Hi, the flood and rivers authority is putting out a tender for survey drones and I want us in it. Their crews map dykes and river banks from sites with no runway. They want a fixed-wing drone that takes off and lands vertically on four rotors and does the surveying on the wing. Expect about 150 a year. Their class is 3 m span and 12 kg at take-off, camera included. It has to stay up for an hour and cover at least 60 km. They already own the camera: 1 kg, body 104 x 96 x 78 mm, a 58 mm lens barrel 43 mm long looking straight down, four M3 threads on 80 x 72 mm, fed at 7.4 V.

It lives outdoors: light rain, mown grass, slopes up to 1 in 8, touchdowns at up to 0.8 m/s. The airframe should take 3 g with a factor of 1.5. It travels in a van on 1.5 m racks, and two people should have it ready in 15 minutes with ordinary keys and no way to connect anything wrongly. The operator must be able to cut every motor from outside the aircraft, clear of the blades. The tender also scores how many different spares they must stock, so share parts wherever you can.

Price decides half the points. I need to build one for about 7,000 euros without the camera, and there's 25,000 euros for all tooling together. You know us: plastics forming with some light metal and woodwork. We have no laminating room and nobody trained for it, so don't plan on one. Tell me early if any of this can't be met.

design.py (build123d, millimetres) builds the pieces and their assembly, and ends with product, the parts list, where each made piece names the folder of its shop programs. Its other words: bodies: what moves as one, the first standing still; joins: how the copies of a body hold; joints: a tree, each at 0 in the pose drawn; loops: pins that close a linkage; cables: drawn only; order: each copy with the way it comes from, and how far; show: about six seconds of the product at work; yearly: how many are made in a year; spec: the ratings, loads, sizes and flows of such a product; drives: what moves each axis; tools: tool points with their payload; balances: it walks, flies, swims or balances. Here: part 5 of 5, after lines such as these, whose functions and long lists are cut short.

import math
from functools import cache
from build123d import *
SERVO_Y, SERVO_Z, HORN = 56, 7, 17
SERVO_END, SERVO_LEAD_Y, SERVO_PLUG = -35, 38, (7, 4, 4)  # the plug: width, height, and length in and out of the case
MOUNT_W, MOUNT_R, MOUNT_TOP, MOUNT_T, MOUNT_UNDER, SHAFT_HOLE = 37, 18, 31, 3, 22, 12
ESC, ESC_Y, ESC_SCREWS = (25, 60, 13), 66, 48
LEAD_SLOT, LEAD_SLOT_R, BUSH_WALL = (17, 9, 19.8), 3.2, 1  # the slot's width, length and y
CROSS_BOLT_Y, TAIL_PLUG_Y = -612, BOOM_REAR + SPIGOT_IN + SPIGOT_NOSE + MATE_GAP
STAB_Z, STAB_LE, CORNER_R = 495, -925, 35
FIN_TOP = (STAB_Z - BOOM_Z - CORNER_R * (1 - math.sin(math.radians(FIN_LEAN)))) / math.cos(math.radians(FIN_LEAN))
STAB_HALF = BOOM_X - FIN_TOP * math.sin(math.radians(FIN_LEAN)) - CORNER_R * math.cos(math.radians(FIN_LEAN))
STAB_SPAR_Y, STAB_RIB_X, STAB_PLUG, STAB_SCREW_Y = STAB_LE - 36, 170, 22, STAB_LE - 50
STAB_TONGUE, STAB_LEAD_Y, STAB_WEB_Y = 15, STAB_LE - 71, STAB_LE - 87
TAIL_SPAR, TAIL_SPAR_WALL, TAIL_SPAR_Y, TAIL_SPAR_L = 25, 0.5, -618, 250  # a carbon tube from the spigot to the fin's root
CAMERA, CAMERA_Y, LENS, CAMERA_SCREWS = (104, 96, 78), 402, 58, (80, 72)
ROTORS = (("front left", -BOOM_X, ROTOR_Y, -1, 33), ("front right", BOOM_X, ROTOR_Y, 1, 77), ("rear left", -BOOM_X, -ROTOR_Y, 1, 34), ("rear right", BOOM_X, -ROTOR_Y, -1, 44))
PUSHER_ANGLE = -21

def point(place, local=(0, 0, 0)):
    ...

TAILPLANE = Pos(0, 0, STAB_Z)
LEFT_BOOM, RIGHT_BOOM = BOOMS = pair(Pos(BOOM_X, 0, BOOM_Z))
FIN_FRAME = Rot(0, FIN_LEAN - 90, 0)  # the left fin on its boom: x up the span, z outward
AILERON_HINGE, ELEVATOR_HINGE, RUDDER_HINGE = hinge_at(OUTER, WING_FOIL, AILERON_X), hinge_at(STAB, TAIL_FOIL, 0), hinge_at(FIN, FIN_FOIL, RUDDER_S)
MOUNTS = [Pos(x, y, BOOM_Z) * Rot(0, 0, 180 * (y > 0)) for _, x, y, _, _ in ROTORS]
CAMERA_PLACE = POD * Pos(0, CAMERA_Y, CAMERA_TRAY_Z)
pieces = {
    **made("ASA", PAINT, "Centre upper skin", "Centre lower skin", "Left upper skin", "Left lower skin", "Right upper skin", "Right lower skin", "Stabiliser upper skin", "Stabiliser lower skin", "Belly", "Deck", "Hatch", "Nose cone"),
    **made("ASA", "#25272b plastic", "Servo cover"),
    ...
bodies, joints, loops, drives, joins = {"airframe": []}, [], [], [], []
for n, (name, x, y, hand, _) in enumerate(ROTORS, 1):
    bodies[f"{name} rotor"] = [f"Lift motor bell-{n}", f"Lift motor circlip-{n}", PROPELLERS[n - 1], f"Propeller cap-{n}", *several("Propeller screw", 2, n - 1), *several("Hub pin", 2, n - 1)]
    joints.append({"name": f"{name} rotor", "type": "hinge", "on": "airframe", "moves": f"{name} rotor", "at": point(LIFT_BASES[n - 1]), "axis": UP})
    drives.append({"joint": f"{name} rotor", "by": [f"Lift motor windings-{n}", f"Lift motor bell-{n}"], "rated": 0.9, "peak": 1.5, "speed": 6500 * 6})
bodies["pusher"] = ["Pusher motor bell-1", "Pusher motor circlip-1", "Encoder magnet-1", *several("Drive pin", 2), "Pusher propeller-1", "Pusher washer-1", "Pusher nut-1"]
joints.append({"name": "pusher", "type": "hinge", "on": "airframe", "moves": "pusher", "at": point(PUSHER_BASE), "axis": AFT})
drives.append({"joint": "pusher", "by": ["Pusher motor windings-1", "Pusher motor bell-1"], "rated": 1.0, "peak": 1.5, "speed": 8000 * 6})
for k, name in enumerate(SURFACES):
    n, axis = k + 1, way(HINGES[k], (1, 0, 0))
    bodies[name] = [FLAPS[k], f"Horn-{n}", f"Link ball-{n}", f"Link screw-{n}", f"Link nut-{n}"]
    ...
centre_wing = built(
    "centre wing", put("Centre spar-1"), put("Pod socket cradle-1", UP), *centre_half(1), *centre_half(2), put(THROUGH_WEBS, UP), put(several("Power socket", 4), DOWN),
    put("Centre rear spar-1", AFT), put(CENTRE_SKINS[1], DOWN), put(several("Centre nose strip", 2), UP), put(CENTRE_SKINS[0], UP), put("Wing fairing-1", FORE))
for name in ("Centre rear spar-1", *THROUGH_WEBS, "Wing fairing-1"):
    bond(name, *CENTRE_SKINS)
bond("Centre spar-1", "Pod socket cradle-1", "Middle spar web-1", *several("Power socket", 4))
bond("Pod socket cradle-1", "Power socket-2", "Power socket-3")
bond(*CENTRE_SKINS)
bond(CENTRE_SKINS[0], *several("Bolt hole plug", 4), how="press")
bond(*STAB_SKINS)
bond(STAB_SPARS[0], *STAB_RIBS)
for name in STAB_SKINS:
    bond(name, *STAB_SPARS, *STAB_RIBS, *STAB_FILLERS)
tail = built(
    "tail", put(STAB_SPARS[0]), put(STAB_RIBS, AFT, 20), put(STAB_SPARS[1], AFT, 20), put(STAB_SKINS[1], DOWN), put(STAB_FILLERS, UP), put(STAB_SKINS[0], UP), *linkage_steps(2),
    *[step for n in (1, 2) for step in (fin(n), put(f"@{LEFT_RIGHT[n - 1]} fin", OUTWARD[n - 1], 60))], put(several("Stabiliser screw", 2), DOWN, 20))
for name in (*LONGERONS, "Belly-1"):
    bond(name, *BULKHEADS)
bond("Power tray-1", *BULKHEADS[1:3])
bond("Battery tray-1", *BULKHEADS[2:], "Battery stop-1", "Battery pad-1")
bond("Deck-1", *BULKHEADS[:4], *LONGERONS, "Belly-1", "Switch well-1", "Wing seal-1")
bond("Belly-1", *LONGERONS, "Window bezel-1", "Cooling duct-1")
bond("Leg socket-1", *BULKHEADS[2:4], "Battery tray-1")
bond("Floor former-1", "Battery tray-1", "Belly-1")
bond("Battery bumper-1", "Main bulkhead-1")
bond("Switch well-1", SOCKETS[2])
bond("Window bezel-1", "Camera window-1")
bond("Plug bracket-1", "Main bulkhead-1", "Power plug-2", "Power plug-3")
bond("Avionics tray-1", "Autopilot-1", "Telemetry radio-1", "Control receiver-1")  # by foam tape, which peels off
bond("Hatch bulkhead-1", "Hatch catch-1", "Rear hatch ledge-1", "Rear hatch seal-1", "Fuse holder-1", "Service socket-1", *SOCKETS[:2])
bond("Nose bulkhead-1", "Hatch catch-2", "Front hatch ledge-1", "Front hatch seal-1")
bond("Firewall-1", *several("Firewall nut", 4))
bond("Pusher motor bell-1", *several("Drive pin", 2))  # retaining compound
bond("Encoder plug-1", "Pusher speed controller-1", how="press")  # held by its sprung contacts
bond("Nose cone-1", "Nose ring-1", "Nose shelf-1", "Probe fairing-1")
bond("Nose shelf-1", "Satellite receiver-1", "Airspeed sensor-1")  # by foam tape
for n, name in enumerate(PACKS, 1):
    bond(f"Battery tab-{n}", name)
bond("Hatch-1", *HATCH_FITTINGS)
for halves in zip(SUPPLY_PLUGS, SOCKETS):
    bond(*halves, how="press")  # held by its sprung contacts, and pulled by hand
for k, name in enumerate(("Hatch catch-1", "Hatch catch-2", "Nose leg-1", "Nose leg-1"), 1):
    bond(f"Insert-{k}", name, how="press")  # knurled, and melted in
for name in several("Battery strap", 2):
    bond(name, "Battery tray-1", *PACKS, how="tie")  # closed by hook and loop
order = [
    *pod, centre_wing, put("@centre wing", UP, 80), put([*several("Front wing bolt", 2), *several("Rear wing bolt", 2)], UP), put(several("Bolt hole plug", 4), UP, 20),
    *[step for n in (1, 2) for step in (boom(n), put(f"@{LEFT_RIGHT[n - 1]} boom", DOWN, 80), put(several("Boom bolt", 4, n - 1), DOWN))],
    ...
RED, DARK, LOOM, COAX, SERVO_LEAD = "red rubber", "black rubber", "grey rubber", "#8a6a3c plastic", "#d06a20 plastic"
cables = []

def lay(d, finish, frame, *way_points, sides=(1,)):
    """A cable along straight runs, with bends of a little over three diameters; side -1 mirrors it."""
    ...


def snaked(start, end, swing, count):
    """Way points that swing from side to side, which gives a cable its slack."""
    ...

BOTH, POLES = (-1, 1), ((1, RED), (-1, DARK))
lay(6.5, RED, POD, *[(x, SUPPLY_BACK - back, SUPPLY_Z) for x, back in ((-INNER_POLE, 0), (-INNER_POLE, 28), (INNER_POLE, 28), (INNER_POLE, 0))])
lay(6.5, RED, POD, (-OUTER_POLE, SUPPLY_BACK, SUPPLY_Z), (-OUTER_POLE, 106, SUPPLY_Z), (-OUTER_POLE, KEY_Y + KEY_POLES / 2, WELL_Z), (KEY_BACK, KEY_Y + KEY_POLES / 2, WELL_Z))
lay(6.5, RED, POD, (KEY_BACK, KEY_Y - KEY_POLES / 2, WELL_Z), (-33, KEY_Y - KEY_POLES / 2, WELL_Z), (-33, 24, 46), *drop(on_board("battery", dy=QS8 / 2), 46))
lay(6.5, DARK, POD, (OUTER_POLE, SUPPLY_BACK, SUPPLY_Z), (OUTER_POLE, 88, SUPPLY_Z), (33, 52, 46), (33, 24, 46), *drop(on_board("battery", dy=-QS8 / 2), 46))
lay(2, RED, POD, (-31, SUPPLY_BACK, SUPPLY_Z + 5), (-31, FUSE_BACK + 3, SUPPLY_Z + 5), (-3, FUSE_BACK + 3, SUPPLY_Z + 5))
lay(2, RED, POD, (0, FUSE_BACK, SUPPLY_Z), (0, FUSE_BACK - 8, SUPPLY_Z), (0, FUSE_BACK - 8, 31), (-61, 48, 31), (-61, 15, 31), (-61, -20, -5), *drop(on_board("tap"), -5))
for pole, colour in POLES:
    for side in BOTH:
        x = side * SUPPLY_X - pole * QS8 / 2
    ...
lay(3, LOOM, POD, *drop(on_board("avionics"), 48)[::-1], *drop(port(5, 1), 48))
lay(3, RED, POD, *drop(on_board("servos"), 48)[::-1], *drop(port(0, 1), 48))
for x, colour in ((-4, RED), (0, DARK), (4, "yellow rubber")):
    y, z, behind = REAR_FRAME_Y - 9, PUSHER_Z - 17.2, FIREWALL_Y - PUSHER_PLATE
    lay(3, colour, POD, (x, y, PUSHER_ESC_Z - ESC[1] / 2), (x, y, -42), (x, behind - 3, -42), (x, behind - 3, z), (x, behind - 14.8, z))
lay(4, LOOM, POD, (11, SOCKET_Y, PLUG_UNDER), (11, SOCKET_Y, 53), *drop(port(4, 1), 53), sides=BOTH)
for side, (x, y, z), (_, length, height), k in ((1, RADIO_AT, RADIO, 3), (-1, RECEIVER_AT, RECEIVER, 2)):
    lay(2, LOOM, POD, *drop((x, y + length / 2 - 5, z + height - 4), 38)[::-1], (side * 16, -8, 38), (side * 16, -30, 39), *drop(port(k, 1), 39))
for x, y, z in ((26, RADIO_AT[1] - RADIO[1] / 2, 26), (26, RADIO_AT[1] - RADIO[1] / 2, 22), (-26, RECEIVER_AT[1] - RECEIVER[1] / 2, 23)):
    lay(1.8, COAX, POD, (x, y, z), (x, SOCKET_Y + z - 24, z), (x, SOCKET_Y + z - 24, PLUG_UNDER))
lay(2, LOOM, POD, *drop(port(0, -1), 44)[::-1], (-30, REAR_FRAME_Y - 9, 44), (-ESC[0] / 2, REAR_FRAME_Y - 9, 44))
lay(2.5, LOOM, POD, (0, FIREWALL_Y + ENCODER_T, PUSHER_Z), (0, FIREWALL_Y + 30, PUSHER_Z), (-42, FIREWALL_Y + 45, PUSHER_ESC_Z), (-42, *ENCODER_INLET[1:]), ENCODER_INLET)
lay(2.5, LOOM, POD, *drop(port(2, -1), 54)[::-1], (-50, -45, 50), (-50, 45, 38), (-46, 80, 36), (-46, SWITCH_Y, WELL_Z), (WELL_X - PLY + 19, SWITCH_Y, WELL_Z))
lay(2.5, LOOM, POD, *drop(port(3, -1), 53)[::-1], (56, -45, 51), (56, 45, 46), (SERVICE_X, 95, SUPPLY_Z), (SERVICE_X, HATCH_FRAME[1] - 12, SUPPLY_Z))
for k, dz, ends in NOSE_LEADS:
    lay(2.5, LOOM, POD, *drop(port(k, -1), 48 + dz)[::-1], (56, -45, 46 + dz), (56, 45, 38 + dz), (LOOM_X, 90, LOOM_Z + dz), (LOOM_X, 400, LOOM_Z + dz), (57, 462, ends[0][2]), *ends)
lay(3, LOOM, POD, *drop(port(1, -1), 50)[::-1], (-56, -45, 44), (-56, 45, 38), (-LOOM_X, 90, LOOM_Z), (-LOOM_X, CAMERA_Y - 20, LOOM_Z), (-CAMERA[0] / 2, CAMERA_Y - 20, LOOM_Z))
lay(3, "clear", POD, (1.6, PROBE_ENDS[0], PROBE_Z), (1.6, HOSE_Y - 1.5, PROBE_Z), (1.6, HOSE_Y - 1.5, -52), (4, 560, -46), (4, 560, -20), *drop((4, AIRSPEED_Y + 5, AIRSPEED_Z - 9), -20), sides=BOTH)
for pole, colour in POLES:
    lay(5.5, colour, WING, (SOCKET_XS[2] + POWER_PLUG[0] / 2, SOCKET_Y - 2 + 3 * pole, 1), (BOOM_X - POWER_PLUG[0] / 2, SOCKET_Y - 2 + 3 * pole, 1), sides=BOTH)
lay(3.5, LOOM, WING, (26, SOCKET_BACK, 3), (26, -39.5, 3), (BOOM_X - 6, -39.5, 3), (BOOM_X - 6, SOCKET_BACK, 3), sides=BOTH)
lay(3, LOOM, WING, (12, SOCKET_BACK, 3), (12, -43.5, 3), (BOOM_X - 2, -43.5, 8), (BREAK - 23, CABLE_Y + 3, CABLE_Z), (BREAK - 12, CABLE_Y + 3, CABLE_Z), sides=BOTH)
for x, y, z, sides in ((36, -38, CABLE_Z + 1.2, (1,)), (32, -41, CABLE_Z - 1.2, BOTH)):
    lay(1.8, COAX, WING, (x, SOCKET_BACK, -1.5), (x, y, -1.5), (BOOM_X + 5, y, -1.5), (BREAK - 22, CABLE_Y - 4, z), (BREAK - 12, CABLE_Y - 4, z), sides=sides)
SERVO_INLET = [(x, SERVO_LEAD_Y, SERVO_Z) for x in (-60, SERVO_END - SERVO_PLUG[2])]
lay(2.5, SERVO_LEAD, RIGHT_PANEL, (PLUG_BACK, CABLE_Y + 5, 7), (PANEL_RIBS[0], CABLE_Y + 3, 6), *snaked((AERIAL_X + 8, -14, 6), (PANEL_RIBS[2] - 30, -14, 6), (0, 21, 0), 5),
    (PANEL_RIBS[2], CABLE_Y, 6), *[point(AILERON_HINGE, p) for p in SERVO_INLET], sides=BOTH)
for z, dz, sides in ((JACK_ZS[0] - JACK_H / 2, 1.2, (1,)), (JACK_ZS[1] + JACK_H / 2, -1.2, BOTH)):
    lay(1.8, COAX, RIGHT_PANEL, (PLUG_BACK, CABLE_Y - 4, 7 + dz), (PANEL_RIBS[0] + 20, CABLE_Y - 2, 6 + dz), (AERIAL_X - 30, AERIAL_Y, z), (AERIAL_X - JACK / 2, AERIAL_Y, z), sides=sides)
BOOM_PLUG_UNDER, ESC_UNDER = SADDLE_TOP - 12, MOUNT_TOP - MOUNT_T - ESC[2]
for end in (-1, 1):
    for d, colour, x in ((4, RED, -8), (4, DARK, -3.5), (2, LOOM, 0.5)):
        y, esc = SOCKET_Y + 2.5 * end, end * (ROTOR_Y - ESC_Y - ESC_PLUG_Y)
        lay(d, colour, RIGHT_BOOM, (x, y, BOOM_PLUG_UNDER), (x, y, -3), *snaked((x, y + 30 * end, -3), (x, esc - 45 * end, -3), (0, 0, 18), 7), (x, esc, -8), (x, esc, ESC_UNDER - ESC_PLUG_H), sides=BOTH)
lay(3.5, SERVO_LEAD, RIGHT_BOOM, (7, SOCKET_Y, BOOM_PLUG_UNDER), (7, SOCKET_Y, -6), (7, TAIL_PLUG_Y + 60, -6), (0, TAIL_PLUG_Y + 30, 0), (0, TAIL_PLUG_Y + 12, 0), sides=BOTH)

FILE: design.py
for mount in MOUNTS:
    for d, colour, x, y, z in ((3, RED, -3.6, -1.2, 2.5), (3, DARK, 0, -1.2, 2.5), (3, "yellow rubber", 3.6, -1.2, 2.5), (1.5, LOOM, 0, 1.8, 7)):
        lay(d, colour, mount, (x, ESC_Y - ESC[1] / 2, ESC_UNDER + z), (x, LEAD_SLOT[2] + y, ESC_UNDER + z), (x, LEAD_SLOT[2] + y, MOUNT_TOP + 9))

# Tail
IN_FIN = lambda *p: point(FIN_FRAME * RUDDER_HINGE, p)
ROUND_CORNER = lambda angle, y: point(FIN_FRAME * Pos(FIN_TOP, y, -CORNER_R) * Rot(0, angle, 0), (0, 0, CORNER_R))
IN_STAB = lambda *p: point(LEFT_BOOM.inverse() * TAILPLANE * ELEVATOR_HINGE, p)
IN_SPAR = snaked((5, TAIL_SPAR_Y - 5, 0), (5, TAIL_SPAR_Y - TAIL_SPAR_L + 10, 0), (0, 0, 9), 11)
lay(2.5, SERVO_LEAD, LEFT_BOOM, (5, TAIL_PLUG_Y - 10, 0), *IN_SPAR, IN_FIN(-132, SERVO_LEAD_Y, SERVO_Z), IN_FIN(*SERVO_INLET[1]), sides=BOTH)
lay(2.5, SERVO_LEAD, LEFT_BOOM, (-5, TAIL_PLUG_Y - 10, 0), (-4, TAIL_SPAR_Y - TAIL_SPAR_L - 6, 4), IN_FIN(-108, 82, SERVO_Z), IN_FIN(20, 82, SERVO_Z), ROUND_CORNER(12, -950), ROUND_CORNER(40, -970),
    ROUND_CORNER(68, STAB_LEAD_Y), IN_STAB(40 - STAB_HALF, 49, SERVO_Z), *[IN_STAB(*p) for p in snaked((8 - STAB_RIB_X, 57, SERVO_Z), (-78, 57, SERVO_Z), (0, 18, 0), 3) + SERVO_INLET])


def spin(turns, parked=False):
    return {f"{name} rotor": hand * 360 * turns + parked * (90 - angle) for name, _, _, hand, angle in ROTORS}


def push(turns):
    """Each whole turn ends with the blades level."""
    return {"pusher": 360 * turns - PUSHER_ANGLE}


def steer(roll, pitch, yaw):
    return {"left aileron servo": roll, "right aileron servo": -roll, "elevator servo": pitch, "left rudder servo": yaw, "right rudder servo": -yaw}


product = {
    "name": "Twin-boom VTOL fixed-wing survey drone",
    "yearly": 150,
    "pieces": pieces,
    "bodies": bodies,
    "joins": joins,
    "joints": joints,
    "loops": loops,
    "drives": drives,
    "tools": [{"on": "Camera tray-1", "at": point(CAMERA_PLACE, (LENS / 2 + 10, 0, 0)), "payload_kg": 1}],
    "balances": True,
    "cables": cables,
    "order": order,
    "show": [{"move": push(0), "seconds": 0.3}, {"move": spin(3), "seconds": 1.3, "steady": True}, {"move": {**spin(5, parked=True), **push(2), **steer(0, -25, 0)}, "seconds": 1.1, "steady": True},
             {"move": {**push(4), **steer(20, -8, 25)}, "seconds": 0.9, "steady": True}, {"move": {**push(6), **steer(-20, 25, -25)}, "seconds": 1, "steady": True},
             {"move": {**spin(7), **push(7), **steer(0, 0, 0)}, "seconds": 0.8, "steady": True}, {"move": spin(9), "seconds": 0.9, "steady": True}],
    "spec": {"size": [3000, None, None], "grams": 12000, "volts": 44.4, "watts": 450, "run_hours": 1, "use": "outdoor"},
}
